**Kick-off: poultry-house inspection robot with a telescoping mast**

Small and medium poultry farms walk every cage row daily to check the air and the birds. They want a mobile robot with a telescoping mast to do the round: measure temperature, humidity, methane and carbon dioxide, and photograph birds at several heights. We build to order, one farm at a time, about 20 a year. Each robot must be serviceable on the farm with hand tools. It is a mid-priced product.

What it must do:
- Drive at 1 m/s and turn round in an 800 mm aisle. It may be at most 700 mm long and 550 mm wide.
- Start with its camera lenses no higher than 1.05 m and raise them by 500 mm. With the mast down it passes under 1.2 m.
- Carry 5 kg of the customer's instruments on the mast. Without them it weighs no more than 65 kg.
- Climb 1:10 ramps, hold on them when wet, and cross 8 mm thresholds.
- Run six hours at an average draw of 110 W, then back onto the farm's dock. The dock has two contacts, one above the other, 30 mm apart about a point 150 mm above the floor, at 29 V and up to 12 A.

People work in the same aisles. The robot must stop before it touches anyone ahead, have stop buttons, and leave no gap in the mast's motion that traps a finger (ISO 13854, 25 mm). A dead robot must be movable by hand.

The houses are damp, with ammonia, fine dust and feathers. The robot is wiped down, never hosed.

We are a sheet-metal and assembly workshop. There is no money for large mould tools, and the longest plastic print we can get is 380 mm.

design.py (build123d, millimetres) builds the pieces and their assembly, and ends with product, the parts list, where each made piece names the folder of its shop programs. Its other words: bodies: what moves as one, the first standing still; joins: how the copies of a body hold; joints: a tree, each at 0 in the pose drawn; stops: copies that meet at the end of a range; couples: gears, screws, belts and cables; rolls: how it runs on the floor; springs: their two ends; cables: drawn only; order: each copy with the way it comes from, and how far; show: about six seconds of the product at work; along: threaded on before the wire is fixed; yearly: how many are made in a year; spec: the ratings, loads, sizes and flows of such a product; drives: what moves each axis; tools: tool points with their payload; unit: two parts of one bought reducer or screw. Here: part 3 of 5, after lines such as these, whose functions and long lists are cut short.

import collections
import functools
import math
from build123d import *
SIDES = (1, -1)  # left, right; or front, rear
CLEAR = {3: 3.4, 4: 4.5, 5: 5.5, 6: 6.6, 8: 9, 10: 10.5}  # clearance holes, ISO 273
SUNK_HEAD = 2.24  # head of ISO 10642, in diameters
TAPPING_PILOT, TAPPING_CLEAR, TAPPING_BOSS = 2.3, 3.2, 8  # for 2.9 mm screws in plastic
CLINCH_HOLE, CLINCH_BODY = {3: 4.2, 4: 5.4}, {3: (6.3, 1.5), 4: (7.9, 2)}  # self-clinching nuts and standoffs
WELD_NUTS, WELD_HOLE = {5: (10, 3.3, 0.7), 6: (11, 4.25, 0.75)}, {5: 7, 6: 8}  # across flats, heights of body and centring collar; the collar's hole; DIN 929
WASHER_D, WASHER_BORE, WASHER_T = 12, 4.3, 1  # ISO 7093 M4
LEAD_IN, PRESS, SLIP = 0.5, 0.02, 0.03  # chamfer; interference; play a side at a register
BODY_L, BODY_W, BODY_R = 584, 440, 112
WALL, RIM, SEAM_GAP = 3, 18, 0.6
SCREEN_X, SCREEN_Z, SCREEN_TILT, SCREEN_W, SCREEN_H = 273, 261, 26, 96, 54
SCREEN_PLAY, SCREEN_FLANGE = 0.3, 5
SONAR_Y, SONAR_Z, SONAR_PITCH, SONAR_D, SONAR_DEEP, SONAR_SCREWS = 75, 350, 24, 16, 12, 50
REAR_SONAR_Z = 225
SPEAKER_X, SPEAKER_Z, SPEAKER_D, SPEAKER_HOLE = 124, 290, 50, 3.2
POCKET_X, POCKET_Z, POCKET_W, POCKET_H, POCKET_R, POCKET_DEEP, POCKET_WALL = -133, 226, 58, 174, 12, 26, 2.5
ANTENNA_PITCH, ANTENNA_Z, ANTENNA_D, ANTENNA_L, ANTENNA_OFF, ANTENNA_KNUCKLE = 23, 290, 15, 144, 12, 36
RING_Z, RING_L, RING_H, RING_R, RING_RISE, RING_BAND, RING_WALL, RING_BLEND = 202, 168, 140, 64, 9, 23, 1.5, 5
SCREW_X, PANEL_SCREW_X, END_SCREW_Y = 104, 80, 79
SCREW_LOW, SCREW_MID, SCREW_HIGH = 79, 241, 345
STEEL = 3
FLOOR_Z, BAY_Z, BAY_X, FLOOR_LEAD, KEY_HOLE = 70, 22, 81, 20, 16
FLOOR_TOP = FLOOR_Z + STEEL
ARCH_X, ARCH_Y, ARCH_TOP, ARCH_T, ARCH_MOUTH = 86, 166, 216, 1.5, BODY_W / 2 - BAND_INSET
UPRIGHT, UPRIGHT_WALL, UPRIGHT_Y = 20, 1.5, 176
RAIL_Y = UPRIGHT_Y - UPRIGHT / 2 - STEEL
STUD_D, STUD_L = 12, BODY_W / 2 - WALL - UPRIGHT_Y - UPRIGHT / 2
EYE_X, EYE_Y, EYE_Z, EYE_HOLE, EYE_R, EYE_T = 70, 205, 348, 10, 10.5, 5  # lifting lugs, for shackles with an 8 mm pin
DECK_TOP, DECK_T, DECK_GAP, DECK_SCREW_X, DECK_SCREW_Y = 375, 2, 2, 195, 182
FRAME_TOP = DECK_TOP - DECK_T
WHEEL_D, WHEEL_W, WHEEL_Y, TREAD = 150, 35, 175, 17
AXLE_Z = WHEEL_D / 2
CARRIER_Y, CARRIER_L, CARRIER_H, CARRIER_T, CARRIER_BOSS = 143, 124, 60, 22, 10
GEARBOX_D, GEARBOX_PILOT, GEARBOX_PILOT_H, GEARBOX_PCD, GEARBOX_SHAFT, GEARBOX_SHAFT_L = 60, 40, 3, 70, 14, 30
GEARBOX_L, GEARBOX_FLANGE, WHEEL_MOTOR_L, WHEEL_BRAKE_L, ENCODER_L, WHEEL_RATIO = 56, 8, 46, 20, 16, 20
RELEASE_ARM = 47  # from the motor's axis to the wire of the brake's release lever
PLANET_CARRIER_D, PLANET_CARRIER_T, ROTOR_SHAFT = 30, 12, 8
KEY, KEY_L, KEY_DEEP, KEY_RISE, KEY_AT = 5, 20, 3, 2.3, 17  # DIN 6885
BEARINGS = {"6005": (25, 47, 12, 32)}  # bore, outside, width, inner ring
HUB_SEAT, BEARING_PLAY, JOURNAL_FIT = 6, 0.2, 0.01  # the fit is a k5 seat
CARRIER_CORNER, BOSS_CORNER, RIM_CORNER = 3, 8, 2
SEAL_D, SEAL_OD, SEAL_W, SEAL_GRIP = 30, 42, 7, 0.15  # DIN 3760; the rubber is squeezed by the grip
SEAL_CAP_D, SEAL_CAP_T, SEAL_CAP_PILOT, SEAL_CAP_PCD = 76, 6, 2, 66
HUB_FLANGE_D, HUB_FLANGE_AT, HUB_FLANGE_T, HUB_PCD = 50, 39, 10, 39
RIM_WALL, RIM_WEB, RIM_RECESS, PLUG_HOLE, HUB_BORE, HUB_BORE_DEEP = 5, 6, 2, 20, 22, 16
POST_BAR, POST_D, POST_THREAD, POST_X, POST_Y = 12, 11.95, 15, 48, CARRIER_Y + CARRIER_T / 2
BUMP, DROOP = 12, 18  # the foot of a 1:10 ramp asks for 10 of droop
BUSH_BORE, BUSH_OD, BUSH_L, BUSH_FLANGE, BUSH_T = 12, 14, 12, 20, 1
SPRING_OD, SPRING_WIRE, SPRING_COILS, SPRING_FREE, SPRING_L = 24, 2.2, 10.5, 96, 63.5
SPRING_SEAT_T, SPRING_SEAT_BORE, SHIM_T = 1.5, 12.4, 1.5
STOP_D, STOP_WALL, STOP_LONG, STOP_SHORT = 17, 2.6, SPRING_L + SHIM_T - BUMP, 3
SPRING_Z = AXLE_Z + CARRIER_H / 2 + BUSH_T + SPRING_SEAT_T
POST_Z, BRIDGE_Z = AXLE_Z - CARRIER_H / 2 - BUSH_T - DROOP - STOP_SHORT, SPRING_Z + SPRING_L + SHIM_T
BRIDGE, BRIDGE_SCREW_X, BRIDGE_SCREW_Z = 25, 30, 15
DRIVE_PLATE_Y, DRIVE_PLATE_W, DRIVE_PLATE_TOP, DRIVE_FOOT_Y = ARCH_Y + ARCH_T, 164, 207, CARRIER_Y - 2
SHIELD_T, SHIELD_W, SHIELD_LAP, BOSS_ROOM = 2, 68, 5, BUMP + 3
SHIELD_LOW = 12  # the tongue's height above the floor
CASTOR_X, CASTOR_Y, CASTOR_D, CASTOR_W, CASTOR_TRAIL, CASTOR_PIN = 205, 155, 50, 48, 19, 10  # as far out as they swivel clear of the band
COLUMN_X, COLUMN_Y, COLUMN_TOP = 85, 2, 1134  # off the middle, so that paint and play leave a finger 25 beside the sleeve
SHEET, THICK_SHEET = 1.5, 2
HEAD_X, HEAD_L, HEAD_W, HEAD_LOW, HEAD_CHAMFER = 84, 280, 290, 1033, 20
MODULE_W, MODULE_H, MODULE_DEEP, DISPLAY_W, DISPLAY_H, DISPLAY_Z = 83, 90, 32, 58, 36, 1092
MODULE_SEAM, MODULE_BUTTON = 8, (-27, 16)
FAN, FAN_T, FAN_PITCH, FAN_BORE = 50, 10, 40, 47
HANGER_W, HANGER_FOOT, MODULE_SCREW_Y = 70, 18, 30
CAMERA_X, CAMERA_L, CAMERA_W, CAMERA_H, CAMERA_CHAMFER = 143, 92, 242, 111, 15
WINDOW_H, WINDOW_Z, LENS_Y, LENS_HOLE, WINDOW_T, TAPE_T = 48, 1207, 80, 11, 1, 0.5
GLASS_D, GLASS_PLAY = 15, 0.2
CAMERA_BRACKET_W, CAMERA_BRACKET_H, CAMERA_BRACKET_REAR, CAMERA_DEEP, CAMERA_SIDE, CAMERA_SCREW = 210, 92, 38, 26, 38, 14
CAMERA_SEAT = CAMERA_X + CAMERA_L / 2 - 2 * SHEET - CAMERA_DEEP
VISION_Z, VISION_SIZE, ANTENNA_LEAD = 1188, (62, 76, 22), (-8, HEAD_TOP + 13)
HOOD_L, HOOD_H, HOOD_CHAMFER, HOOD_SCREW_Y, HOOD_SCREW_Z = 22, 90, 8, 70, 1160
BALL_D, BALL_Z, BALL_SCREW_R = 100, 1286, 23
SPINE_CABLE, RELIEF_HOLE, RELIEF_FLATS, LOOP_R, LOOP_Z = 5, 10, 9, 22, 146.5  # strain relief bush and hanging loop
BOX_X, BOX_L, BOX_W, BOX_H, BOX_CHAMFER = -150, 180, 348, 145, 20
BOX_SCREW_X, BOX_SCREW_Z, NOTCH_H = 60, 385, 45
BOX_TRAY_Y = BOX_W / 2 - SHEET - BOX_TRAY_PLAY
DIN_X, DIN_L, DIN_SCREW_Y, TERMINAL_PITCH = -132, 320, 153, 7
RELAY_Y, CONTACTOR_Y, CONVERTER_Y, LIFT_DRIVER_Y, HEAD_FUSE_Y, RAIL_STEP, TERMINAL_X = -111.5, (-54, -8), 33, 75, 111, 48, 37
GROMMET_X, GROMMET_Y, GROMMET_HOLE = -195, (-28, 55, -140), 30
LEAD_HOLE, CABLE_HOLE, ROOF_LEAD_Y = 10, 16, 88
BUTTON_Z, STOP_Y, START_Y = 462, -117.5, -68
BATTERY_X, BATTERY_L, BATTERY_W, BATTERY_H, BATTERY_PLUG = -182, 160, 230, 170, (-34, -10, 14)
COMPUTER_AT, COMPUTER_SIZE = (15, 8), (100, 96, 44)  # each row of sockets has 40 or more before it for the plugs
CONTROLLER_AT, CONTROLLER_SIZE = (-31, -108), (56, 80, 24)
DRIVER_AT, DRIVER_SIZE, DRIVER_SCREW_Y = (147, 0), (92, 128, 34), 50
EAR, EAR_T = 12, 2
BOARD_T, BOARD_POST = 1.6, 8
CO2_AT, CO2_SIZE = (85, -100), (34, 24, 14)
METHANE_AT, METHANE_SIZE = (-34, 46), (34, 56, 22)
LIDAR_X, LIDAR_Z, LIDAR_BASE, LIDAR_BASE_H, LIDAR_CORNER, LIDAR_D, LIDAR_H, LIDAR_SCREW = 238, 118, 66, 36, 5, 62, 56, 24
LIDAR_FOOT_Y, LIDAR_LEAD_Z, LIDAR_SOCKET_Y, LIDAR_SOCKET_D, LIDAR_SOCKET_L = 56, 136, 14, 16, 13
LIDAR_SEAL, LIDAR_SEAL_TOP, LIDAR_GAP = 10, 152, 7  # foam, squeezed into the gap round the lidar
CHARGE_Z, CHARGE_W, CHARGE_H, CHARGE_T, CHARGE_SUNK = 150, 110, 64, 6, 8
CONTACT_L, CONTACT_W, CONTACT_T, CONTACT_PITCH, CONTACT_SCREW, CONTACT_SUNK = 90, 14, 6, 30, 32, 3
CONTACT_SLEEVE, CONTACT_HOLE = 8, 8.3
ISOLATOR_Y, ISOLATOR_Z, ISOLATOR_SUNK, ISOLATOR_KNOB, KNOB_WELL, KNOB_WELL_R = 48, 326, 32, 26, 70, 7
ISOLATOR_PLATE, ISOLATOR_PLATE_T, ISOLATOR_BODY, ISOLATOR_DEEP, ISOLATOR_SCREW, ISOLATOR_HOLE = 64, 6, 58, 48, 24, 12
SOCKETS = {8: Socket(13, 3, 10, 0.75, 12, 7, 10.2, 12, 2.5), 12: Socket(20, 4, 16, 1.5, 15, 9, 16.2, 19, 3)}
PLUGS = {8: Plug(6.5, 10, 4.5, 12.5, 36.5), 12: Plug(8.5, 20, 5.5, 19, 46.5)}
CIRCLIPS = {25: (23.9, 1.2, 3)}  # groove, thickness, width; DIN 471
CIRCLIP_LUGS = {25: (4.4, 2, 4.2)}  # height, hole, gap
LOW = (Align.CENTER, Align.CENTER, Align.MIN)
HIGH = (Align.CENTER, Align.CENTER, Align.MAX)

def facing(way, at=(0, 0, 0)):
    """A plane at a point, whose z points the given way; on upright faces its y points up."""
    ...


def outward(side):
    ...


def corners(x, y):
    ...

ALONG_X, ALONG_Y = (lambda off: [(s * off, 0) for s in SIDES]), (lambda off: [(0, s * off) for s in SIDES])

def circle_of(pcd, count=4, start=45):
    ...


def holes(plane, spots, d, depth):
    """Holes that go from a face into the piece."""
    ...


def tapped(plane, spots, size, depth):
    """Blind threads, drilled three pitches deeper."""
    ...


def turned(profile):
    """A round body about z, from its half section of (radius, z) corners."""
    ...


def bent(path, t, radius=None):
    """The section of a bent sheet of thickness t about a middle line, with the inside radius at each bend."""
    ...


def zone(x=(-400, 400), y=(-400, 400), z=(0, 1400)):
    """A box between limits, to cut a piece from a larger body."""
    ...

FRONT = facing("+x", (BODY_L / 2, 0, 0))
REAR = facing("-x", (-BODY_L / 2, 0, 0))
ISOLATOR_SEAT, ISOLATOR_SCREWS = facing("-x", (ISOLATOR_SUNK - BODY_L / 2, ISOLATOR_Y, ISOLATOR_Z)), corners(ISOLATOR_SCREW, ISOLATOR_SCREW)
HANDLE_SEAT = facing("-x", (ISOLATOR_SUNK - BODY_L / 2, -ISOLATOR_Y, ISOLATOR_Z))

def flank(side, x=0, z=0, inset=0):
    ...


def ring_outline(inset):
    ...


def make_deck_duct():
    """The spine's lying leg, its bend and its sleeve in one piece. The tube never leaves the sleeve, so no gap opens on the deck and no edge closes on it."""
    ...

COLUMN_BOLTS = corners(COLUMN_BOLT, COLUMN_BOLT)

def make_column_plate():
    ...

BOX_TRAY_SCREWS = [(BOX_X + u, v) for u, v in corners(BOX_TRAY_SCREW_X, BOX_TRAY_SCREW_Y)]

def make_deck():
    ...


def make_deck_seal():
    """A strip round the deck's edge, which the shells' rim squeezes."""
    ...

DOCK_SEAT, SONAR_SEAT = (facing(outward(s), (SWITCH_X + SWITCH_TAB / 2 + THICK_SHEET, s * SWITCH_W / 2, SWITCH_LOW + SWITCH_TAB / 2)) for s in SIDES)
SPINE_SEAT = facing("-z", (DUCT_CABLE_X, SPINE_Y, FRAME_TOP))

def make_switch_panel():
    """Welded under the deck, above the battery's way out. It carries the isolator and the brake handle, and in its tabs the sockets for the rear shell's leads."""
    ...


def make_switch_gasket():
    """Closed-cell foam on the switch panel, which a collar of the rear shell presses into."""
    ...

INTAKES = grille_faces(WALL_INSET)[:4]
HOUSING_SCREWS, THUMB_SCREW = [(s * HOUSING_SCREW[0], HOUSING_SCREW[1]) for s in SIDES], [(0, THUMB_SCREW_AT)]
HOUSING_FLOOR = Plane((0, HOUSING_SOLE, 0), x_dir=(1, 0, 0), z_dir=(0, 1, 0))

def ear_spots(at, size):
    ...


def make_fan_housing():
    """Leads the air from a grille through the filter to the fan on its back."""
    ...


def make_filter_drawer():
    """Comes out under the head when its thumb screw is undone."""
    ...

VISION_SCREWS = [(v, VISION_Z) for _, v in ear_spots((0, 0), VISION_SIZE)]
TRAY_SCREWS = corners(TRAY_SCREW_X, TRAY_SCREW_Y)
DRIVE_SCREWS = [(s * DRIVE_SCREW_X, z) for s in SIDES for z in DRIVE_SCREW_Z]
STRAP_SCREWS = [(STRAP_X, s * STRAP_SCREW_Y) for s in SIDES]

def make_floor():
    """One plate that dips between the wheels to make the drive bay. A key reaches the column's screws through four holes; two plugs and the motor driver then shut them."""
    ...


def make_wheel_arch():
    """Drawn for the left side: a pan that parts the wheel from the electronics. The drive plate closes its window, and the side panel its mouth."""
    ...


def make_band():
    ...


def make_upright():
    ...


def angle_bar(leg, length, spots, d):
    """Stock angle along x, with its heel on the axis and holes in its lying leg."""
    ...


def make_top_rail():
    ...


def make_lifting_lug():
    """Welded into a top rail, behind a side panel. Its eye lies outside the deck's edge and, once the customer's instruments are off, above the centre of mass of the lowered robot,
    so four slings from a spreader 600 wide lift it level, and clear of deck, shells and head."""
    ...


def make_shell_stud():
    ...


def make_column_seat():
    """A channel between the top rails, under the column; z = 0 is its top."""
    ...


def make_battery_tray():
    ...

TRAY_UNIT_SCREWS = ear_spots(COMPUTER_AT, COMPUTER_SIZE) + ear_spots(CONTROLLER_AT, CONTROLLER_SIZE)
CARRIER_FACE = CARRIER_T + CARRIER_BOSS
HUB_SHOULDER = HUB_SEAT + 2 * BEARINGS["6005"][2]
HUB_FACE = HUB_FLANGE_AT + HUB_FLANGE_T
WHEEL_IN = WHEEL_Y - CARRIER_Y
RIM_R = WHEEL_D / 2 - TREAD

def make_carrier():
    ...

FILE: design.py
def make_hub():
    journal, (groove, clip, _) = (BEARINGS["6005"][0] + JOURNAL_FIT) / 2, CIRCLIPS[25]
    bore, slot = GEARBOX_SHAFT / 2, HUB_SEAT - clip - BEARING_PLAY
    with BuildPart() as hub:
        add(turned([(bore + LEAD_IN, GEARBOX_PILOT_H), (journal - LEAD_IN, GEARBOX_PILOT_H), (journal, GEARBOX_PILOT_H + LEAD_IN), (journal, slot),
                    (groove / 2, slot), (groove / 2, HUB_SEAT), (journal, HUB_SEAT), (journal, HUB_SHOULDER), (SEAL_D / 2 - LEAD_IN, HUB_SHOULDER),
                    (SEAL_D / 2, HUB_SHOULDER + LEAD_IN), (SEAL_D / 2, HUB_FLANGE_AT), (HUB_FLANGE_D / 2 - SLIP, HUB_FLANGE_AT),
                    (HUB_FLANGE_D / 2 - SLIP, HUB_FACE - LEAD_IN), (HUB_FLANGE_D / 2 - SLIP - LEAD_IN, HUB_FACE), (HUB_BORE / 2, HUB_FACE),
                    (HUB_BORE / 2, HUB_FACE - HUB_BORE_DEEP), (bore, HUB_FACE - HUB_BORE_DEEP), (bore, GEARBOX_PILOT_H + LEAD_IN)]))
        Box(bore + KEY_RISE, KEY, HUB_FACE, align=(Align.MIN, Align.CENTER, Align.MIN), mode=Mode.SUBTRACT)
        add(holes(Plane.XY.offset(HUB_FACE), circle_of(HUB_PCD), 5, HUB_FLANGE_T), mode=Mode.SUBTRACT)
    return hub.part


def make_seal_cap():
    """z = 0 is the carrier's outer face; the pilot stops just short of the bearing."""
    pilot, deep = BEARINGS["6005"][1] / 2 - SLIP, BEARING_PLAY - SEAL_CAP_PILOT
    with BuildPart() as cap:
        add(turned([(SEAL_OD / 2, deep), (pilot - LEAD_IN, deep), (pilot, deep + LEAD_IN), (pilot, 0), (SEAL_CAP_D / 2, 0), (SEAL_CAP_D / 2, SEAL_CAP_T),
                    (SEAL_OD / 2 + LEAD_IN, SEAL_CAP_T), (SEAL_OD / 2, SEAL_CAP_T - LEAD_IN)]))
        add(holes(Plane.XY.offset(SEAL_CAP_T), circle_of(SEAL_CAP_PCD), CLEAR[4], SEAL_CAP_T), mode=Mode.SUBTRACT)
    return cap.part


def make_wheel_rim():
    """A cup that reaches over the seal cap, and keeps the tread close to the bearings."""
    inner, outer, web = RIM_R - RIM_WALL, WHEEL_IN + WHEEL_W, HUB_FACE - RIM_RECESS
    dish = outer - HUB_FACE - RIM_WEB
    with BuildPart() as rim:
        add(turned([(inner, WHEEL_IN), (RIM_R, WHEEL_IN), (RIM_R, outer), (inner, outer), (inner - dish, HUB_FACE + RIM_WEB), (PLUG_HOLE / 2, HUB_FACE + RIM_WEB),
                    (PLUG_HOLE / 2, HUB_FACE), (HUB_FLANGE_D / 2, HUB_FACE), (HUB_FLANGE_D / 2, web), (inner - RIM_CORNER, web), (inner, web - RIM_CORNER)]))
        add(holes(Plane.XY.offset(HUB_FACE + RIM_WEB), circle_of(HUB_PCD), CLEAR[5], RIM_WEB), mode=Mode.SUBTRACT)
    return rim.part


def make_tyre():
    with BuildPart() as tyre:
        with Locations((0, 0, WHEEL_IN)):
            Cylinder(WHEEL_D / 2, WHEEL_W, align=LOW)
        fillet(tyre.edges().filter_by(GeomType.CIRCLE), 6)
        Cylinder(RIM_R, 4 * WHEEL_W, mode=Mode.SUBTRACT)
    return tyre.part


POST_L = BRIDGE_Z - POST_Z


def make_suspension_post():
    """A round bar with an M6 thread in each end."""
    with BuildPart() as post:
        Cylinder(POST_D / 2, POST_L, align=LOW)
        chamfer(post.edges().filter_by(GeomType.CIRCLE), LEAD_IN)
        add([tapped(end, [(0, 0)], 6, POST_THREAD) for end in (facing("-z"), Plane.XY.offset(POST_L))], mode=Mode.SUBTRACT)
    return post.part


BRIDGE_HOLES, BRIDGE_SCREWS = [(s * POST_X, DRIVE_PLATE_Y - POST_Y) for s in SIDES], [(s * BRIDGE_SCREW_X, BRIDGE_SCREW_Z) for s in SIDES]


def make_spring_bridge():
    """Screwed first to the posts, which traps the springs, and then to the drive plate through clearance holes."""
    with BuildPart() as bar:
        add(angle_bar(BRIDGE, CARRIER_L, BRIDGE_HOLES, CLEAR[6]))
        add(holes(facing("-y"), BRIDGE_SCREWS, 5, STEEL), mode=Mode.SUBTRACT)
    return bar.part


def make_drive_plate():
    """Drawn for the left side. It makes one unit of drive and suspension, whose posts are tightened on the bench while the carrier slides on them."""
    y, z, face = DRIVE_PLATE_Y + STEEL / 2, POST_Z - STEEL / 2, facing("+y", (0, DRIVE_PLATE_Y + STEEL, 0))
    with BuildPart() as plate:
        with BuildSketch(Plane.YZ):
            add(bent([(DRIVE_FOOT_Y, z), (y, z), (y, DRIVE_PLATE_TOP)], STEEL))
        extrude(amount=CARRIER_L / 2, both=True)
        with BuildSketch(face), Locations((0, DRIVE_PLATE_TOP)):
            RectangleRounded(DRIVE_PLATE_W, DRIVE_PLATE_TOP - POST_Z - 3 * STEEL, 5, align=(Align.CENTER, Align.MAX))
        extrude(amount=-STEEL)
        add(zone((-CARRIER_H / 2 - 1, CARRIER_H / 2 + 1), (DRIVE_PLATE_Y, 400), (0, AXLE_Z + CARRIER_H / 2 + BOSS_ROOM)), mode=Mode.SUBTRACT)  # for the boss
        add(zone((-SHIELD_W / 2 - 0.5, SHIELD_W / 2 + 0.5), (DRIVE_PLATE_Y - STEEL - 0.2, 400), (0, POST_Z + STEEL + 0.2)), mode=Mode.SUBTRACT)  # for the shield's tongue
        add(holes(face, DRIVE_SCREWS + [(u, BRIDGE_Z + v) for u, v in BRIDGE_SCREWS], CLEAR[5], STEEL), mode=Mode.SUBTRACT)
        add(holes(Plane.XY.offset(POST_Z), [(s * POST_X, POST_Y) for s in SIDES], CLEAR[6], STEEL), mode=Mode.SUBTRACT)
    return plate.part


def make_dust_shield():
    """Rides on the carrier, all round its boss, and keeps the drive plate's window shut. Its tongue slides past the plate's foot,
    leaves only a seam to it at full bump, stays within the tyre's outline, and passes over a step that the wheel meets aslant."""
    top, low = CARRIER_H / 2 + BOSS_ROOM + DROOP + SHIELD_LAP, SHIELD_LOW - AXLE_Z
    with BuildPart() as shield:
        with BuildSketch():
            RectangleRounded(2 * POST_X, CARRIER_H - 2, 3)
            with Locations((0, low)):
                RectangleRounded(SHIELD_W, top - low, 1, align=(Align.CENTER, Align.MIN))
            RectangleRounded(CARRIER_H + 0.4, CARRIER_H + 0.4, BOSS_CORNER, mode=Mode.SUBTRACT)
        extrude(amount=SHIELD_T)
    return shield.part


def sleeve(outside, inside, length):
    with BuildPart(mode=Mode.PRIVATE) as ring:
        Cylinder(outside / 2, length, align=LOW)
        Cylinder(inside / 2, length, align=LOW, mode=Mode.SUBTRACT)
    return ring.part


def make_suspension_spring():
    """The room that the coil takes: 1.9 N/mm; 61 N as it stands, 27 N at full droop and 84 N at full bump."""
    with BuildPart() as spring:
        add(sleeve(SPRING_OD, SPRING_OD - 2 * SPRING_WIRE, SPRING_L))
    return spring.part


def make_spring_seat():
    with BuildPart() as seat:
        add(sleeve(SPRING_OD, SPRING_SEAT_BORE, SPRING_SEAT_T))
    return seat.part


def make_spring_shim():
    """Sets the wheel's load: one more on both springs of a side adds 5.6 N."""
    with BuildPart() as shim:
        add(sleeve(SPRING_OD, STOP_D + 0.4, SHIM_T))
    return shim.part


def make_stop_tube():
    with BuildPart() as stop:
        add(sleeve(STOP_D, STOP_D - 2 * STOP_WALL, STOP_LONG))
    return stop.part


def make_stop_ring():
    with BuildPart() as stop:
        add(sleeve(STOP_D, STOP_D - 2 * STOP_WALL, STOP_SHORT))
    return stop.part


# ---------------------------------------------------------------- bought units

MOTOR_END = -GEARBOX_L - WHEEL_MOTOR_L
MOTOR_SOCKET, BRAKE_SOCKET, ENCODER_SOCKET = (0, GEARBOX_D / 2 + 4, MOTOR_END + 12), (0, 30, MOTOR_END - 8), (0, 22, MOTOR_END - WHEEL_BRAKE_L - 7)


def make_wheel_gearbox():
    with BuildPart() as box:
        with BuildSketch():
            RectangleRounded(GEARBOX_D, GEARBOX_D, 4)
            with Locations(*circle_of(GEARBOX_PCD)):
                Circle(CLEAR[5] / 2, mode=Mode.SUBTRACT)
        extrude(amount=-GEARBOX_FLANGE)
        Cylinder(GEARBOX_D / 2 - 0.5, GEARBOX_L, align=HIGH)
        Cylinder(GEARBOX_PILOT / 2 - 0.02, GEARBOX_PILOT_H - 0.5, align=LOW)
        Cylinder(GEARBOX_SHAFT / 2 + 0.05, 3 * GEARBOX_L, mode=Mode.SUBTRACT)
        with Locations((0, 0, -GEARBOX_L / 2)):
            Cylinder(PLANET_CARRIER_D / 2 + 0.2, PLANET_CARRIER_T + 0.2, mode=Mode.SUBTRACT)
    return box.part


def make_wheel_gearbox_shaft():
    with BuildPart() as shaft:
        with Locations((0, 0, GEARBOX_SHAFT_L)):
            Cylinder(GEARBOX_SHAFT / 2 - 0.01, GEARBOX_SHAFT_L + GEARBOX_L - 1, align=HIGH)
        chamfer(shaft.edges().group_by(Axis.Z)[-1], LEAD_IN)
        with Locations((0, 0, -GEARBOX_L / 2)):
            Cylinder(PLANET_CARRIER_D / 2, PLANET_CARRIER_T)
        add(holes(facing("-z", (0, 0, -GEARBOX_L)), [(0, 0)], ROTOR_SHAFT + 0.2, 13), mode=Mode.SUBTRACT)
        with BuildSketch(facing("+x", (GEARBOX_SHAFT / 2 - KEY_DEEP, 0, KEY_AT))):
            SlotOverall(KEY_L, KEY, rotation=90)
        extrude(amount=KEY, mode=Mode.SUBTRACT)
    return shaft.part


def make_wheel_key():
    with BuildPart() as key:
        with BuildSketch():
            SlotOverall(KEY_L, KEY)
        extrude(amount=KEY)
        chamfer(key.faces().sort_by(Axis.Z)[0].edges() + key.faces().sort_by(Axis.Z)[-1].edges(), 0.3)
    return key.part


def make_wheel_motor_stator():
    with BuildPart() as stator:
        with Locations((0, 0, MOTOR_END)):
            add(sleeve(GEARBOX_D - 1, ROTOR_SHAFT + 0.1, WHEEL_MOTOR_L))
        with Locations((0, 0, MOTOR_END + 4)):
            Cylinder(17, WHEEL_MOTOR_L - 8, align=LOW, mode=Mode.SUBTRACT)
        with Locations(MOTOR_SOCKET):  # keyed socket for the phases and Hall sensors
            Box(20, 10, 18)
    return stator.part


def make_wheel_motor_rotor():
    with BuildPart() as rotor:
        with Locations((0, 0, 12 - GEARBOX_L)):  # its pinion reaches into the gearbox
            Cylinder(ROTOR_SHAFT / 2, WHEEL_MOTOR_L + WHEEL_BRAKE_L + ENCODER_L + 8, align=HIGH)
        with Locations((0, 0, MOTOR_END + 4.2)):
            Cylinder(16.5, WHEEL_MOTOR_L - 8.4, align=LOW)
    return rotor.part


def make_wheel_brake():
    """With its release lever, the lug for the pull cable's sheath, and the wire between them."""
    with BuildPart() as brake:
        with Locations((0, 0, MOTOR_END - WHEEL_BRAKE_L)):
            add(sleeve(54, ROTOR_SHAFT + 0.4, WHEEL_BRAKE_L))
        with Locations(*[(0, RELEASE_ARM + 5, MOTOR_END - back) for back in (0, WHEEL_BRAKE_L - 4)]):
            Box(10, RELEASE_ARM - 20, 3, align=(Align.CENTER, Align.MAX, Align.MAX))
        with Locations((0, RELEASE_ARM, MOTOR_END)):
            Cylinder(0.8, WHEEL_BRAKE_L - 2, align=HIGH)
        with Locations(BRAKE_SOCKET):  # keyed socket for the coil
            Box(20, 10, 8)
    return brake.part


def make_wheel_encoder():
    with BuildPart() as encoder:
        with Locations((0, 0, MOTOR_END - WHEEL_BRAKE_L)):
            Cylinder(20, ENCODER_L, align=HIGH)
            fillet(encoder.edges().group_by(Axis.Z)[0], 3)
            Cylinder(ROTOR_SHAFT / 2 + 0.2, ENCODER_L - 3, align=HIGH, mode=Mode.SUBTRACT)
        with Locations(ENCODER_SOCKET):  # keyed socket
            Box(20, 10, 8)
    return encoder.part


def make_hub_seal():
    outside, lip = SEAL_OD / 2 + SEAL_GRIP, SEAL_D / 2 - SEAL_GRIP
    with BuildPart() as seal:
        add(turned([(outside, 0), (outside, SEAL_W), (SEAL_D / 2 + 1, SEAL_W), (lip, 2.5), (lip, 2), (SEAL_D / 2 + 2, 1.5),
                    (SEAL_D / 2 + 2.4, SEAL_W - 1.5), (SEAL_OD / 2 - 1.5, SEAL_W - 1.5), (SEAL_OD / 2 - 1.5, 0)]))
    return seal.part


def make_hub_plug():
    """Its barb snaps behind the wheel's web."""
    r = PLUG_HOLE / 2
    with BuildPart() as plug:
        add(turned([(0, 2), (r + 1, 2), (r + 2.5, 0), (r, 0), (r, -RIM_WEB), (r + 0.4, -RIM_WEB), (r - 0.4, -RIM_WEB - 2.5), (r - 1.2, -RIM_WEB - 2.5), (r - 1.2, 0), (0, 0)]))
    return plug.part


def make_slide_bush():
    seat, bore = BUSH_OD / 2 + PRESS, BUSH_BORE / 2
    with BuildPart() as bush:
        add(turned([(bore, BUSH_T - BUSH_L), (seat - 0.4, BUSH_T - BUSH_L), (seat, BUSH_T - BUSH_L + 0.8), (seat, 0), (BUSH_FLANGE / 2, 0), (BUSH_FLANGE / 2, BUSH_T), (bore, BUSH_T)]))
    return bush.part


@functools.cache
def make_inner_ring(size):
    bore, _, width, ring = BEARINGS[size]
    with BuildPart() as inner:
        add(sleeve(ring, bore, width))
    return inner.part


@functools.cache
def make_outer_ring(size):
    """With the balls and seals, which lie in from its faces."""
    _, outside, width, ring = BEARINGS[size]
    with BuildPart() as outer:
        add(sleeve(outside, outside - (outside - ring) * 0.45, width))
        with Locations((0, 0, 0.3)):
            add(sleeve(outside - 1, ring + 0.1, width - 0.6))
    return outer.part


@functools.cache
def make_shaft_circlip(d):
    (groove, t, width), (lug, hole, gap) = CIRCLIPS[d], CIRCLIP_LUGS[d]
    inner, across = groove / 2, gap / 2 + hole
    with BuildPart() as clip:
        with BuildSketch() as flat:
            with Locations((0, 0.2 * width)):
                Circle(inner + 0.8 * width)
            with Locations((-across, -0.6 * inner), (across, -0.6 * inner)):
                Rectangle(2 * hole, inner + lug, align=(Align.CENTER, Align.MAX))
            Circle(inner + lug, mode=Mode.INTERSECT)
            Circle(inner, mode=Mode.SUBTRACT)
            Rectangle(gap, inner + 2 * lug, align=(Align.CENTER, Align.MAX), mode=Mode.SUBTRACT)
            fillet(flat.vertices(), 0.15 * width)
            with Locations(*[(s * across, -math.sqrt((inner + lug - hole) ** 2 - across**2)) for s in SIDES]):
                Circle(hole / 2, mode=Mode.SUBTRACT)
        extrude(amount=t)
    return clip.part


CASTOR_AXLE, CASTOR_RACE = (-CASTOR_TRAIL, 0, CASTOR_D / 2 - FLOOR_Z), 11


def make_castor_stem():
    with BuildPart() as stem:
        Cylinder(CASTOR_PIN / 2, 16, align=LOW)
        with BuildSketch():
            RegularPolygon(11, 6, major_radius=False)
        extrude(amount=-4)
        with Locations((0, 0, -4)):
            Cylinder(17, CASTOR_RACE - 4, align=HIGH)
            Cylinder(4, 26, align=HIGH)
    return stem.part


def make_castor_fork():
    with BuildPart() as fork:
        with BuildSketch(Plane.XZ):
            with Locations((CASTOR_AXLE[0], CASTOR_AXLE[2])):
                Circle(13)
            with Locations((-2, -CASTOR_RACE - 4.1)):
                Rectangle(28, 8)
            make_hull()
        extrude(amount=7, both=True)
        with Locations((0, 0, -CASTOR_RACE - 0.1)):
            Cylinder(19, 6, align=HIGH)
        Cylinder(4.05, 30.2, align=HIGH, mode=Mode.SUBTRACT)
        with Locations(facing("+y", CASTOR_AXLE)):
            Cylinder(4.05, CASTOR_W, mode=Mode.SUBTRACT)
    return fork.part


def make_castor_wheels():
    with BuildPart() as wheels:
        with Locations(facing("+y", CASTOR_AXLE)):
            Cylinder(CASTOR_D / 2, CASTOR_W)
            Cylinder(CASTOR_D, 14.4, mode=Mode.SUBTRACT)
            fillet(wheels.edges().filter_by(GeomType.CIRCLE), 2.5)
            Cylinder(4, CASTOR_W)
    return wheels.part


def cased_unit(size, sockets, screw=None, fins=0):
    """An electronics unit with keyed sockets in its two x faces, and for a given screw two mounting ears along y."""
    length, width, height = size
    with BuildPart(mode=Mode.PRIVATE) as unit:
        with BuildSketch():
            RectangleRounded(length, width, 3)
        extrude(amount=height)
        if screw:
            with BuildSketch():
                RectangleRounded(min(length, 30) - 6, width + 2 * EAR, 3)
                with Locations(*ear_spots((0, 0), size)):
                    Circle(CLEAR[screw] / 2, mode=Mode.SUBTRACT)
            extrude(amount=EAR_T)
        with Locations(*ALONG_X(length / 2)), Locations((0, 0, height / 2)), GridLocations(0, 16, 1, sockets):
            Box(4, 11, 7, mode=Mode.SUBTRACT)
        if fins:
            with Locations((0, 0, height)), GridLocations(0, width / (fins + 1), 1, fins):
                Box(length, 5, 6, align=HIGH, mode=Mode.SUBTRACT)
    return unit.part


def make_navigation_computer():
    with BuildPart() as unit:
        add(cased_unit(COMPUTER_SIZE, 5, 3, fins=9))
    return unit.part


def make_base_controller():
    with BuildPart() as unit:
        add(cased_unit(CONTROLLER_SIZE, 4, 3))
    return unit.part


def make_motor_driver():
    with BuildPart() as unit:
        add(cased_unit(DRIVER_SIZE, 7, fins=11))
        add(holes(facing("-z"), ALONG_Y(DRIVER_SCREW_Y), 4, 9), mode=Mode.SUBTRACT)
    return unit.part


def make_vision_computer():
    with BuildPart() as unit:
        add(cased_unit(VISION_SIZE, 4, 3, fins=7))
    return unit.part


def make_co2_sensor():
    with BuildPart() as unit:
        add(cased_unit(CO2_SIZE, 1, 3))
    return unit.part


def make_methane_sensor():
    with BuildPart() as unit:
        add(cased_unit(METHANE_SIZE, 1, 3))
    return unit.part


def make_battery():
    with BuildPart() as pack:
        with BuildSketch():
            RectangleRounded(BATTERY_L, BATTERY_W, 6)
        extrude(amount=BATTERY_H)
        with Locations((*BATTERY_PLUG[:2], BATTERY_H)):  # two-pole socket
            Box(24, 36, BATTERY_PLUG[2], align=LOW)
    return pack.part


def make_din_rail():
    """EN 60715, 35 x 7.5."""
    half = [(13.5, 0), (13.5, 6.5), (17.5, 6.5), (17.5, 7.5), (12.5, 7.5), (12.5, 1)]
    with BuildPart() as rail:
        with BuildSketch(Plane.XZ):
            Polygon(*half, *[(-u, v) for u, v in half[::-1]], align=None)
        extrude(amount=DIN_L / 2, both=True)
        add(holes(Plane.XY.offset(1), ALONG_Y(DIN_SCREW_Y), CLEAR[4], 1), mode=Mode.SUBTRACT)
    return rail.part

def rail_unit(width, height):
    """A unit that clips onto the 35 mm rail, with a terminal step at each end."""
    with BuildPart(mode=Mode.PRIVATE) as unit:
        with BuildSketch(Plane.XZ):
            half = [(45, 3), (45, RAIL_STEP), (28, RAIL_STEP), (28, height)]
            Polygon(*half, *[(-u, v) for u, v in half[::-1]], align=None)
            with Locations((0, 7.5)):
                Rectangle(35, 1, align=(Align.CENTER, Align.MAX), mode=Mode.SUBTRACT)
                Rectangle(31, 7.5, align=(Align.CENTER, Align.MAX), mode=Mode.SUBTRACT)
        extrude(amount=width / 2, both=True)
        with Locations(*[(u, 0, RAIL_STEP) for u, _ in ALONG_X(TERMINAL_X)]), GridLocations(0, TERMINAL_PITCH, 1, int(width // TERMINAL_PITCH)):
            Cylinder(2.2, 3, align=HIGH, mode=Mode.SUBTRACT)
    return unit.part


def make_safety_relay():
    with BuildPart() as unit:
        add(rail_unit(67.5, 112))
    return unit.part


def make_contactor():
    with BuildPart() as unit:
        add(rail_unit(45, 80))
    return unit.part


def make_converter():
    with BuildPart() as unit:
        add(rail_unit(32, 102))
    return unit.part


def make_lift_driver():
    with BuildPart() as unit:
        add(rail_unit(45, 70))
    return unit.part


def make_head_fuse():
    with BuildPart() as unit:
        add(rail_unit(24, 62))
    return unit.part


def make_strain_relief():
    """Its two halves pinch the cable as it snaps into the sheet."""
    r, bore = RELIEF_HOLE / 2, SPINE_CABLE / 2
    with BuildPart() as bush:
        add(turned([(bore, 0), (r - 0.1, 0), (r - 0.1, -THICK_SHEET - 0.1), (r + 0.5, -THICK_SHEET - 0.1), (r - 0.9, -8.4), (bore, -8.4)]))
        Box(2 * RELIEF_HOLE, RELIEF_FLATS - 0.2, 20, mode=Mode.INTERSECT)
        add(sleeve(13, SPINE_CABLE, 5.6))
        Box(2 * RELIEF_HOLE, 0.3, 10, align=HIGH, mode=Mode.SUBTRACT)
    return bush.part


def make_grommet(hole, panel):
    """Pushed in from one side; its cone snaps out behind the panel."""
    r, bore = hole / 2, 0.4 * hole - 0.3
    with BuildPart() as grommet:
        add(turned([(bore, 1.5), (r + 2, 1.5), (r + 2, 0), (r, 0), (r, -panel), (r + 0.5, -panel), (r - 0.4, -panel - 2), (bore, -panel - 2)]))
    return grommet.part


def make_floor_plug():
    """A blind grommet."""
    with BuildPart() as plug:
        add(make_grommet(KEY_HOLE, STEEL))
        Cylinder(KEY_HOLE / 2, 1.5, align=LOW)
    return plug.part


@functools.cache
def make_panel_socket(size):
    """z = 0 is the panel's face; its contacts are left out."""
    s = SOCKETS[size]
    with BuildPart() as shell:
        Cylinder(s.flange / 2, s.face, align=LOW)
        Cylinder(s.thread / 2, s.tail, align=HIGH)
        add(holes(Plane.XY.offset(s.face), [(0, 0)], size, s.deep), mode=Mode.SUBTRACT)
    return shell.part


@functools.cache
def make_cable_plug(size):
    """z = 0 is the socket's mouth, into which its ring screws."""
    p = PLUGS[size]
    with BuildPart() as plug:
        Cylinder(size / 2, p.reach, align=HIGH)
        Cylinder(p.ring / 2, p.ring_l, align=LOW)
        with Locations((0, 0, p.ring_l)):
            Cylinder(p.body / 2, p.length - p.ring_l, align=LOW)
        chamfer(plug.edges().group_by(Axis.Z)[-1], 2)
    return plug.part


BARREL_D, BARREL_L, COLLAR_D, COLLAR_H, STOP_DEEP, START_DEEP = 22, 13, 29.5, 11, 47, 52


def button_body(bore):
    """Collar and M22 barrel of a panel button; z = 0 is the panel's face."""
    with BuildPart(mode=Mode.PRIVATE) as body:
        Cylinder(COLLAR_D / 2, COLLAR_H, align=LOW)
        Cylinder(BARREL_D / 2, BARREL_L, align=HIGH)
        add(holes(Plane.XY.offset(COLLAR_H), [(0, 0)], bore, 7), mode=Mode.SUBTRACT)
    return body.part


def make_contact_blocks(count, deep):
    """They clip onto the barrel's end once its nut is on."""
    with BuildPart() as blocks:
        with Locations((0, 0, -BARREL_L)):
            Box(COLLAR_D, COLLAR_D, 6, align=HIGH)
            Box(10 * count, 38, deep - BARREL_L, align=HIGH)
    return blocks.part


def make_stop_button():
    with BuildPart() as body:
        add(button_body(18.2))
    return body.part


def make_stop_button_head():
    with BuildPart() as head:
        with Locations((0, 0, 20)):
            Cylinder(20, 19, align=LOW)
            fillet(head.edges().group_by(Axis.Z)[-1], 9)
            Cylinder(9.05, 10, align=HIGH)
    return head.part


def make_start_button():
    with BuildPart() as body:
        add(button_body(23))
        Cylinder(22.5 / 2, COLLAR_H, align=LOW)
    return body.part


def make_brake_handle():
    """Pulled and turned, it locks with both brakes open."""
    with BuildPart() as handle:
        add(button_body(8))
        Cylinder(4, ISOLATOR_SUNK - 5, align=LOW)
        with BuildSketch(Plane.XY.offset(ISOLATOR_SUNK - 1)):
            SlotOverall(48, 12)
        extrude(amount=-8)
        fillet(handle.edges().group_by(Axis.Z)[-1], 2)
    return handle.part


def make_isolator():
    """Front plate and knob; z = 0 is the panel's face."""
    with BuildPart() as front:
        with BuildSketch():
            RectangleRounded(ISOLATOR_PLATE, ISOLATOR_PLATE, 3)
        extrude(amount=ISOLATOR_PLATE_T)
        Cylinder(19, ISOLATOR_PLATE_T + 3, align=LOW)
        with BuildSketch(Plane.XY.offset(ISOLATOR_PLATE_T)):
            SlotOverall(44, 10, rotation=90)
        extrude(amount=ISOLATOR_KNOB, taper=3)
        Cylinder(4, THICK_SHEET + 4, align=HIGH)
        face = Plane.XY.offset(ISOLATOR_PLATE_T)
        add([holes(face, ISOLATOR_SCREWS, 4.2, ISOLATOR_PLATE_T), holes(face, ISOLATOR_SCREWS, 8.2, ISOLATOR_PLATE_T / 2)], mode=Mode.SUBTRACT)
    return front.part


def make_isolator_body():
    """z = 0 is the panel's back."""
    with BuildPart() as body:
        with BuildSketch():
            RectangleRounded(ISOLATOR_BODY, ISOLATOR_BODY, 4)
        extrude(amount=-ISOLATOR_DEEP)
        with Locations(*[(u, v, z) for u, v in corners(ISOLATOR_BODY / 2, ISOLATOR_BODY / 4) for z in (-28, -41)]):  # terminals
            Box(8, 11, 10, mode=Mode.SUBTRACT)
        add([holes(Plane.XY, [(0, 0)], 8.2, 6), holes(Plane.XY, ISOLATOR_SCREWS, 4, 12)], mode=Mode.SUBTRACT)
    return body.part


def make_contact_sleeve():
    """The screw clamps cable lug and contact through it, and not through the plastic."""
    with BuildPart() as spacer:
        add(sleeve(CONTACT_SLEEVE, WASHER_BORE, WALL + CHARGE_T - CONTACT_SUNK))
    return spacer.part


def make_panel_nut():
    with BuildPart() as nut:
        add(sleeve(29, BARREL_D, 6))
        with PolarLocations(14.5, 12):
            Cylinder(1.4, 6, align=LOW, mode=Mode.SUBTRACT)
    return nut.part


LIDAR_MOUTHS = facing("-x", (-LIDAR_BASE / 2 - LIDAR_SOCKET_L, 0, LIDAR_LEAD_Z - LIDAR_Z))


def make_lidar_base():
    """With two M12 sockets on its back: supply and OSSD on the right, Ethernet on the left."""
    with BuildPart() as base:
        with BuildSketch():
            RectangleRounded(LIDAR_BASE, LIDAR_BASE, LIDAR_CORNER)
        extrude(amount=LIDAR_BASE_H)
        fillet(base.edges().group_by(Axis.Z)[-1], 2)
        add(holes(facing("-z"), corners(LIDAR_SCREW, LIDAR_SCREW), 4, 8), mode=Mode.SUBTRACT)
        add(holes(LIDAR_MOUTHS, ALONG_X(LIDAR_SOCKET_Y), LIDAR_SOCKET_D, LIDAR_SOCKET_L))
        add(holes(LIDAR_MOUTHS, ALONG_X(LIDAR_SOCKET_Y), 12, SOCKETS[12].deep), mode=Mode.SUBTRACT)
    return base.part


def make_lidar_seal():
    """A strip round the lidar's front and sides, which the chin shell squeezes."""
    with BuildPart() as seal:
        with BuildSketch():
            RectangleRounded(LIDAR_BASE + 2 * LIDAR_SEAL, LIDAR_BASE + 2 * LIDAR_SEAL, LIDAR_CORNER + LIDAR_SEAL)
            RectangleRounded(LIDAR_BASE, LIDAR_BASE, LIDAR_CORNER, mode=Mode.SUBTRACT)
        extrude(amount=-LIDAR_SEAL)
        split(bisect_by=Plane.YZ.offset(LIDAR_CORNER - LIDAR_BASE / 2))
    return seal.part


def make_lidar_window():
    with BuildPart() as dome:
        with Locations((0, 0, LIDAR_BASE_H)):
            Cone(LIDAR_D / 2, LIDAR_D / 2 - 3, LIDAR_H, align=LOW)
        fillet(dome.edges().group_by(Axis.Z)[-1], 3)
    return dome.part


def make_front_screen():
    with BuildPart() as screen:
        Box(SCREEN_W, SCREEN_H, WALL + TAPE_T, align=HIGH)
        with Locations((0, 0, -WALL - TAPE_T)):
            Box(SCREEN_W + 2 * SCREEN_FLANGE, SCREEN_H + 2 * SCREEN_FLANGE, 6 - TAPE_T, align=HIGH)
    return screen.part


def make_sonar():
    """z = 0 is the front of its board."""
    with BuildPart() as sonar:
        Box(SONAR_SCREWS + 8, 19, BOARD_T, align=HIGH)
        with Locations(*ALONG_X(SONAR_PITCH / 2)):
            Cylinder(SONAR_D / 2, SONAR_DEEP + 1, align=LOW)
        add(holes(Plane.XY.offset(SONAR_DEEP + 1), ALONG_X(SONAR_PITCH / 2), SONAR_D - 4, 3), mode=Mode.SUBTRACT)
        add(holes(Plane.XY, ALONG_X(SONAR_SCREWS / 2), TAPPING_CLEAR, BOARD_T), mode=Mode.SUBTRACT)
    return sonar.part


def make_speaker():
    with BuildPart() as speaker:
        add(turned([(0, -6), (9, -6), (SPEAKER_D / 2 - 3, 0), (SPEAKER_D / 2, 0), (SPEAKER_D / 2, -3), (19.5, -8), (12.5, -8), (12.5, -16), (0, -16)]))
    return speaker.part


def make_antenna():
    """A rod on a right-angle bulkhead stud, whose end is a push-on socket; z = 0 is the pocket's back."""
    with BuildPart() as antenna:
        with Locations(facing("+y", (0, ANTENNA_D / 2, ANTENNA_OFF))):
            Cylinder(ANTENNA_D / 2, ANTENNA_L + ANTENNA_D / 2, align=HIGH)
        fillet(antenna.edges().filter_by(GeomType.CIRCLE), 4)
        Cylinder(4.5, ANTENNA_OFF, align=LOW)
        Cylinder(3, 8, align=HIGH)
        with Locations(facing("-y", (0, -ANTENNA_KNUCKLE, ANTENNA_OFF))):  # seam between knuckle and rod
            add(sleeve(ANTENNA_D + 1, ANTENNA_D - 1, 1), mode=Mode.SUBTRACT)
        add(holes(facing("-z", (0, 0, -8)), [(0, 0)], 3.5, 4), mode=Mode.SUBTRACT)
    return antenna.part


def make_led_strip():
    with BuildPart() as strip:
        with BuildSketch():
            add(ring_outline(RING_BAND - 6))
            add(ring_outline(RING_BAND + 2), mode=Mode.SUBTRACT)
        extrude(amount=2)
    return strip.part


def make_fan():
    with BuildPart() as fan:
        with BuildSketch():
            RectangleRounded(FAN, FAN, 4)
            Circle(FAN_BORE / 2, mode=Mode.SUBTRACT)
            with GridLocations(FAN_PITCH, FAN_PITCH, 2, 2):
                Circle(1.7, mode=Mode.SUBTRACT)
            Circle(12.5)
        extrude(amount=FAN_T)
        with PolarLocations(18, 7), Locations(Location((0, 0, FAN_T / 2), (35, 0, 0))):
            Box(12.4, 11, 0.8)
    return fan.part


def make_climate_module():
    """Temperature and humidity transmitter, flush in the head's front; z = 0 is its face, y = 0 its bottom."""
    with BuildPart() as module:
        Box(MODULE_W, MODULE_H, MODULE_DEEP, align=(Align.CENTER, Align.MIN, Align.MAX))
        with Locations((0, DISPLAY_Z - HEAD_LOW)):
            Box(DISPLAY_W, DISPLAY_H, 2, align=HIGH, mode=Mode.SUBTRACT)
        with Locations((0, MODULE_SEAM)):
            Box(MODULE_W, 0.5, 0.5, align=HIGH, mode=Mode.SUBTRACT)
        with BuildSketch(), Locations(MODULE_BUTTON):
            Circle(3.5)
            Circle(3, mode=Mode.SUBTRACT)
        extrude(amount=-1, mode=Mode.SUBTRACT)
        with Locations((0, THICK_SHEET, -MODULE_DEEP)):
            Box(MODULE_W - 10, EAR_T, EAR, align=(Align.CENTER, Align.MIN, Align.MAX))
        add(holes(facing("+y", (0, THICK_SHEET + EAR_T, -MODULE_DEEP - EAR / 2)), ALONG_X(MODULE_SCREW_Y), CLEAR[3], EAR_T), mode=Mode.SUBTRACT)
    return module.part


def make_climate_display():
    with BuildPart() as display:
        Box(DISPLAY_W, DISPLAY_H, 2, align=HIGH)
    return display.part


def make_camera():
    with BuildPart() as camera:
        Box(CAMERA_SIDE, CAMERA_SIDE, 14, align=LOW)
        Cylinder(8, CAMERA_DEEP, align=LOW)
        add(holes(facing("-z"), [(e * CAMERA_SCREW, -e * CAMERA_SCREW) for e in SIDES], 3, 6), mode=Mode.SUBTRACT)
    return camera.part


def make_lens_glass():
    with BuildPart() as glass:
        Cylinder(GLASS_D / 2, WINDOW_T, align=LOW)
    return glass.part


def make_dome_antenna():
    with BuildPart() as antenna:
        Cylinder(15, 45, align=LOW)
        fillet(antenna.edges().group_by(Axis.Z)[-1], 10)
        Cylinder(6, 11, align=HIGH)
    return antenna.part


# ---------------------------------------------------------------- fasteners

HEADS = {"ISO4762": {3: (5.5, 3), 4: (7, 4), 5: (8.5, 5), 6: (10, 6), 8: (13, 8)}, "ISO7380": {3: (5.7, 1.65), 4: (7.6, 2.2), 5: (9.5, 2.75), 6: (10.5, 3.3)},
         "TAPPING": {2.9: (5.5, 2.4), 3.5: (6.6, 2.9)}}


@functools.cache
def make_screw(standard, d, length):
    shank = [(0, -length), (0.38 * d, -length), (d / 2, 0.12 * d - length)]
    if standard == "ISO10642":
        head, top = [(d / 2, -(SUNK_HEAD - 1) * d / 2), (SUNK_HEAD * d / 2, 0)], 0
    else:
        across, top = HEADS[standard][d]
        crown = [(across / 2, 0.9 * top), (0.45 * across, top)] if standard == "ISO4762" else [(across / 2, 0.15 * top), (0.42 * across, 0.6 * top), (0.28 * across, top)]
        head = [(d / 2, 0), (across / 2, 0), *crown]
    with BuildPart() as screw:
        add(turned([*shank, *head, (0, top)]))
        with BuildSketch(Plane.XY.offset(top)):
            RegularPolygon(d * (0.4 if standard == "ISO4762" else 0.3), 6, major_radius=False)
        extrude(amount=-0.4 * d, mode=Mode.SUBTRACT)
    return screw.part


@functools.cache
def make_nut(d, flats, height):
    with BuildPart() as nut:
        with BuildSketch():
            RegularPolygon(flats / 2, 6, major_radius=False)
            Circle(d / 2, mode=Mode.SUBTRACT)
        extrude(amount=height)
    return nut.part


@functools.cache
def make_weld_nut(d):
    """As welded, with its projections melted down and its collar in the sheet's hole."""
    flats, height, collar = WELD_NUTS[d]
    with BuildPart() as nut:
        add(make_nut(d, flats, height))
        with Locations((0, 0, -collar)):
            add(sleeve(WELD_HOLE[d] - 0.1, d, collar))
    return nut.part


def make_large_washer():
    with BuildPart() as washer:
        add(sleeve(WASHER_D, WASHER_BORE, WASHER_T))
    return washer.part


@functools.cache
def make_clinch_nut(d):
    with BuildPart() as nut:
        add(sleeve(CLINCH_BODY[d][0], d, CLINCH_BODY[d][1]))
        with Locations((0, 0, -0.9)):
            add(sleeve(CLINCH_HOLE[d], d, 0.9))
    return nut.part


@functools.cache
def make_clinch_stud(d, length):
    with BuildPart() as stud:
        Cylinder(d / 2, length, align=LOW)
        chamfer(stud.edges().group_by(Axis.Z)[-1], 0.12 * d)
    return stud.part


def make_board_post():
    with BuildPart() as post:
        add(sleeve(CLINCH_HOLE[3], 3, THICK_SHEET + BOARD_POST))
    return post.part


THUMB_HEAD, THUMB_HEAD_H, THUMB_L, THUMB_GROOVES = 12, 2.5, 10, 34  # DIN 653 M3


def make_thumb_screw():
    with BuildPart() as screw:
        Cylinder(THUMB_HEAD / 2, THUMB_HEAD_H, align=LOW)
        chamfer(screw.edges().filter_by(GeomType.CIRCLE), 0.3)
        with PolarLocations(THUMB_HEAD / 2, THUMB_GROOVES):
            Box(0.6, 0.6, THUMB_HEAD_H, rotation=(0, 0, 45), align=LOW, mode=Mode.SUBTRACT)
        Cylinder(3 / 2, THUMB_L, align=HIGH)
        chamfer(screw.edges().group_by(Axis.Z)[0], 0.3)
    return screw.part


# ---------------------------------------------------------------- places that several copies share


def on(plane, spots=((0, 0),)):
    return [plane.location * Pos(u, v) for u, v in spots]


def above(z, spots, x=0, y=0):
    """Places of screws that go in from above."""
    return [Pos(x + u, y + v, z) for u, v in spots]


def below(z, spots, x=0, y=0):
    return [place * FLIP for place in above(z, spots, x, y)]


def mast(z):
    return Pos(COLUMN_X, COLUMN_Y, z)


FLIP = Rot(180, 0, 0)
ENDS = (Rot(0, 0, 0), Rot(0, 0, 180))
MODULES = [facing(outward(s), (0, s * CARRIER_Y, AXLE_Z)).location for s in SIDES]
POSTS = [(e * POST_X, s * POST_Y) for s in SIDES for e in SIDES]
CASTORS = corners(CASTOR_X, CASTOR_Y)
HUB_BEARINGS = [m * Pos(0, 0, HUB_SEAT + k * BEARINGS["6005"][2]) for m in MODULES for k in (0, 1)]
ARCH_NUTS = [*on(facing("-y", (0, ARCH_Y, 0)), DRIVE_SCREWS), *below(ARCH_TOP - ARCH_T, TRAY_SCREWS[::2])]
DRIVE_FACE = facing("+y", (0, DRIVE_PLATE_Y + STEEL, 0))
STUDS = ((SCREW_X, SCREW_MID), (SCREW_X, SCREW_HIGH), (-SCREW_X, SCREW_HIGH))
LOW_SCREWS = [(e * x, SCREW_LOW) for x in (SCREW_X, PANEL_SCREW_X) for e in SIDES]
ANTENNAS = [flank(s, POCKET_X + e * ANTENNA_PITCH / 2, ANTENNA_Z, POCKET_DEEP).location for s in SIDES for e in SIDES]
SONARS = [place for end, z in ((FRONT, SONAR_Z), (REAR, REAR_SONAR_Z)) for place in on(end.offset(-SONAR_DEEP), [(s * SONAR_Y, z) for s in SIDES])]
BOX_BACK = facing("-x", (BOX_X - BOX_L / 2, 0, BUTTON_Z))
STOP_BUTTONS = [*on(BOX_BACK, [(-STOP_Y, 0)]), facing("+y", (BOX_X, BOX_W / 2, BUTTON_Z)).location]
START_BUTTON = on(BOX_BACK, [(-START_Y, 0)])[0]
HEAD = Pos(HEAD_X, 0, HEAD_LOW)
HOUSINGS = [HEAD * face.location for face in INTAKES]
THUMB_NUTS = [housing * on(HOUSING_FLOOR, THUMB_SCREW)[0] for housing in HOUSINGS]
LIDAR_PLUGS = [Pos(LIDAR_X, 0, LIDAR_Z) * place for place in on(LIDAR_MOUTHS, ALONG_X(LIDAR_SOCKET_Y))]
DOCK_PLUG, SIGNAL_PLUGS = DOCK_SEAT.offset(SOCKETS[12].face).location, [seat.offset(SOCKETS[8].face).location for seat in (SPINE_SEAT, SONAR_SEAT)]
RAIL_TOP, BATTERY_Z = DECK_TOP + THICK_SHEET, FLOOR_TOP + THICK_SHEET
BALL_SCREWS, LEAD_X = circle_of(2 * BALL_SCREW_R, 3, 90), BODY_L / 2 - FLOOR_LEAD
HOOD_NUTS = on(facing("+x", (CAMERA_X - CAMERA_L / 2 + SHEET + THICK_SHEET, 0, HOOD_SCREW_Z)), ALONG_X(HOOD_SCREW_Y))
VISION_NUTS = [facing("-x", (CAMERA_SEAT - THICK_SHEET, y, z)).location for y, z in VISION_SCREWS]
BOX_NUTS = [place for s in SIDES for place in on(facing(outward(-s), (BOX_X, s * (BOX_TRAY_Y - THICK_SHEET), BOX_SCREW_Z)), ALONG_X(BOX_SCREW_X))]

if __name__ == "__main__":
    cap, button, flat_head, tapping = (functools.partial(make_screw, s) for s in ("ISO4762", "ISO7380", "ISO10642", "TAPPING"))
    bush, board_post, relief, thumb_screw = make_slide_bush(), make_board_post(), make_strain_relief(), make_thumb_screw()
    fan_housing, drawer = make_fan_housing(), make_filter_drawer()
    assembly = Compound(children=[
        make_floor(),  # Floor-1
        *[end * make_band() for end in ENDS],  # Band
        *[place * make_upright() for place in above(FLOOR_TOP, corners(SCREW_X, UPRIGHT_Y))],  # Upright
        *[end * Pos(0, -RAIL_Y, FRAME_TOP) * FLIP * make_top_rail() for end in ENDS[::-1]],  # Top rail
        *[end * facing("+x", (e * EYE_X - EYE_T / 2, 0, 0)).location * make_lifting_lug() for end in ENDS for e in SIDES],  # Lifting lug
        *[end * make_wheel_arch() for end in ENDS],  # Wheel arch
        *[end * place * make_weld_nut(5) for end in ENDS for place in ARCH_NUTS],  # Arch nut
        Pos(COLUMN_X, 0, FRAME_TOP) * make_column_seat(),  # Column seat-1
        *[flank(s, x, z, WALL + STUD_L).location * make_shell_stud() for s in SIDES for x, z in STUDS],  # Shell stud
        Pos(BATTERY_X, 0, FLOOR_TOP) * make_battery_tray(),  # Battery tray-1
        *[place * make_weld_nut(5) for place in below(FRAME_TOP - STEEL, corners(DECK_SCREW_X, DECK_SCREW_Y))],  # Deck nut
        *[place * make_weld_nut(6) for place in below(FLOOR_Z, STRAP_SCREWS)],  # Strap nut
        *[place * make_castor_stem() for place in above(FLOOR_Z, CASTORS)],  # Castor stem
        *[place * make_castor_fork() for place in above(FLOOR_Z, CASTORS)],  # Castor fork
        *[place * make_castor_wheels() for place in above(FLOOR_Z, CASTORS)],  # Castor wheels
        *[place * make_nut(CASTOR_PIN, 16, 11.4) for place in above(FLOOR_TOP, CASTORS)],  # Castor nut

        *[m * make_carrier() for m in MODULES],  # Carrier
        *[place * bush for spot in POSTS for place in (*above(AXLE_Z + CARRIER_H / 2, [spot]), *below(AXLE_Z - CARRIER_H / 2, [spot]))],  # Slide bush
        *[m * make_wheel_gearbox() for m in MODULES],  # Wheel gearbox
        *[m * make_wheel_gearbox_shaft() for m in MODULES],  # Gearbox shaft
        *[m * facing("+x", (GEARBOX_SHAFT / 2 - KEY_DEEP, 0, KEY_AT)).location * Rot(0, 0, 90) * make_wheel_key() for m in MODULES],  # Wheel key
        *[m * make_wheel_motor_stator() for m in MODULES],  # Wheel motor stator
        *[m * make_wheel_motor_rotor() for m in MODULES],  # Wheel motor rotor
        *[m * make_wheel_brake() for m in MODULES],  # Wheel brake
        *[m * make_wheel_encoder() for m in MODULES],  # Wheel encoder
        *[m * place * cap(5, 16) for m in MODULES for place in below(-GEARBOX_FLANGE, circle_of(GEARBOX_PCD))],  # Gearbox screw
        *[m * make_hub() for m in MODULES],  # Hub
        *[place * make_inner_ring("6005") for place in HUB_BEARINGS],  # Hub bearing inner
        *[place * make_outer_ring("6005") for place in HUB_BEARINGS],  # Hub bearing outer
        *[m * Pos(0, 0, HUB_SEAT - CIRCLIPS[25][1]) * make_shaft_circlip(25) for m in MODULES],  # Hub circlip
        *[m * Pos(0, 0, CARRIER_FACE) * make_seal_cap() for m in MODULES],  # Seal cap
        *[m * Pos(0, 0, CARRIER_FACE + SEAL_CAP_T - SEAL_W) * make_hub_seal() for m in MODULES],  # Hub seal
        *[m * place * cap(4, 12) for m in MODULES for place in above(CARRIER_FACE + SEAL_CAP_T, circle_of(SEAL_CAP_PCD))],  # Seal cap screw
        *[m * make_wheel_rim() for m in MODULES],  # Wheel rim
        *[m * make_tyre() for m in MODULES],  # Tyre
        *[m * place * button(5, 16) for m in MODULES for place in above(HUB_FACE + RIM_WEB, circle_of(HUB_PCD))],  # Wheel screw
        *[m * Pos(0, 0, HUB_FACE + RIM_WEB) * make_hub_plug() for m in MODULES],  # Hub plug
        *[m * Pos(0, 0, CARRIER_T) * make_dust_shield() for m in MODULES],  # Dust shield
        *[place * make_suspension_post() for place in above(POST_Z, POSTS)],  # Suspension post
        *[place * make_spring_seat() for place in above(SPRING_Z - SPRING_SEAT_T, POSTS)],  # Spring seat
        *[place * make_suspension_spring() for place in above(SPRING_Z, POSTS)],  # Suspension spring
        *[place * make_spring_shim() for place in above(BRIDGE_Z - SHIM_T, POSTS)],  # Spring shim
        *[place * make_stop_tube() for place in above(BRIDGE_Z - STOP_LONG, POSTS)],  # Stop tube
        *[place * make_stop_ring() for place in above(POST_Z, POSTS)],  # Stop ring
        *[end * make_drive_plate() for end in ENDS],  # Drive plate
        *[end * Pos(0, -DRIVE_PLATE_Y, BRIDGE_Z) * make_spring_bridge() for end in ENDS[::-1]],  # Spring bridge
        *[place * button(6, 16) for spot in POSTS for place in (*above(BRIDGE_Z + STEEL, [spot]), *below(POST_Z - STEEL, [spot]))],  # Post screw
        *[end * Pos(0, 0, BRIDGE_Z) * place * button(5, 10) for end in ENDS for place in on(DRIVE_FACE, BRIDGE_SCREWS)],  # Bridge screw
        *[end * place * button(5, 10) for end in ENDS for place in on(DRIVE_FACE, DRIVE_SCREWS)],  # Drive plate screw

        Pos(0, 0, FRAME_TOP) * make_deck(),  # Deck-1
        make_switch_panel(),  # Switch panel-1
        *[seat.location * make_switch_gasket() for seat in (ISOLATOR_SEAT, HANDLE_SEAT)],  # Switch gasket
        DOCK_SEAT.location * make_panel_socket(12),  # Dock socket-1
        DOCK_SEAT.offset(-THICK_SHEET).location * FLIP * make_nut(SOCKETS[12].thread, SOCKETS[12].nut, SOCKETS[12].nut_h),  # Dock socket nut-1
        DOCK_PLUG * make_cable_plug(12),  # Dock plug-1
        *[seat.location * make_panel_socket(8) for seat in (SPINE_SEAT, SONAR_SEAT)],  # Signal socket
        *[seat.offset(-THICK_SHEET).location * FLIP * make_nut(SOCKETS[8].thread, SOCKETS[8].nut, SOCKETS[8].nut_h) for seat in (SPINE_SEAT, SONAR_SEAT)],  # Signal socket nut
        *[place * make_cable_plug(8) for place in SIGNAL_PLUGS],  # Signal plug
        *[place * button(5, 10) for place in above(DECK_TOP, corners(DECK_SCREW_X, DECK_SCREW_Y))],  # Deck screw
        *[Pos(GROMMET_X, y, DECK_TOP) * make_grommet(GROMMET_HOLE, DECK_T) for y in GROMMET_Y],  # Deck grommet
        *[Pos(s * LEAD_X, 0, FLOOR_TOP) * make_grommet(LEAD_HOLE, STEEL) for s in SIDES],  # Floor grommet
        *[place * make_floor_plug() for place in below(BAY_Z, COLUMN_BOLTS[2:], COLUMN_X, COLUMN_Y)],  # Floor plug
        Pos(0, 0, DECK_TOP - DECK_T / 2) * make_deck_seal(),  # Deck seal-1
        *[place * make_clinch_nut(4) for place in below(FRAME_TOP, BOX_TRAY_SCREWS) + below(DECK_TOP, ALONG_Y(DIN_SCREW_Y), DIN_X) + HOOD_NUTS],  # Large clinch nut
        *[place * make_clinch_nut(3) for place in below(ARCH_TOP, TRAY_UNIT_SCREWS) + BOX_NUTS + VISION_NUTS + THUMB_NUTS],  # Small clinch nut
        Pos(0, 0, DECK_TOP) * make_column_plate(),  # Column plate-1
        make_deck_duct(),  # Deck duct-1
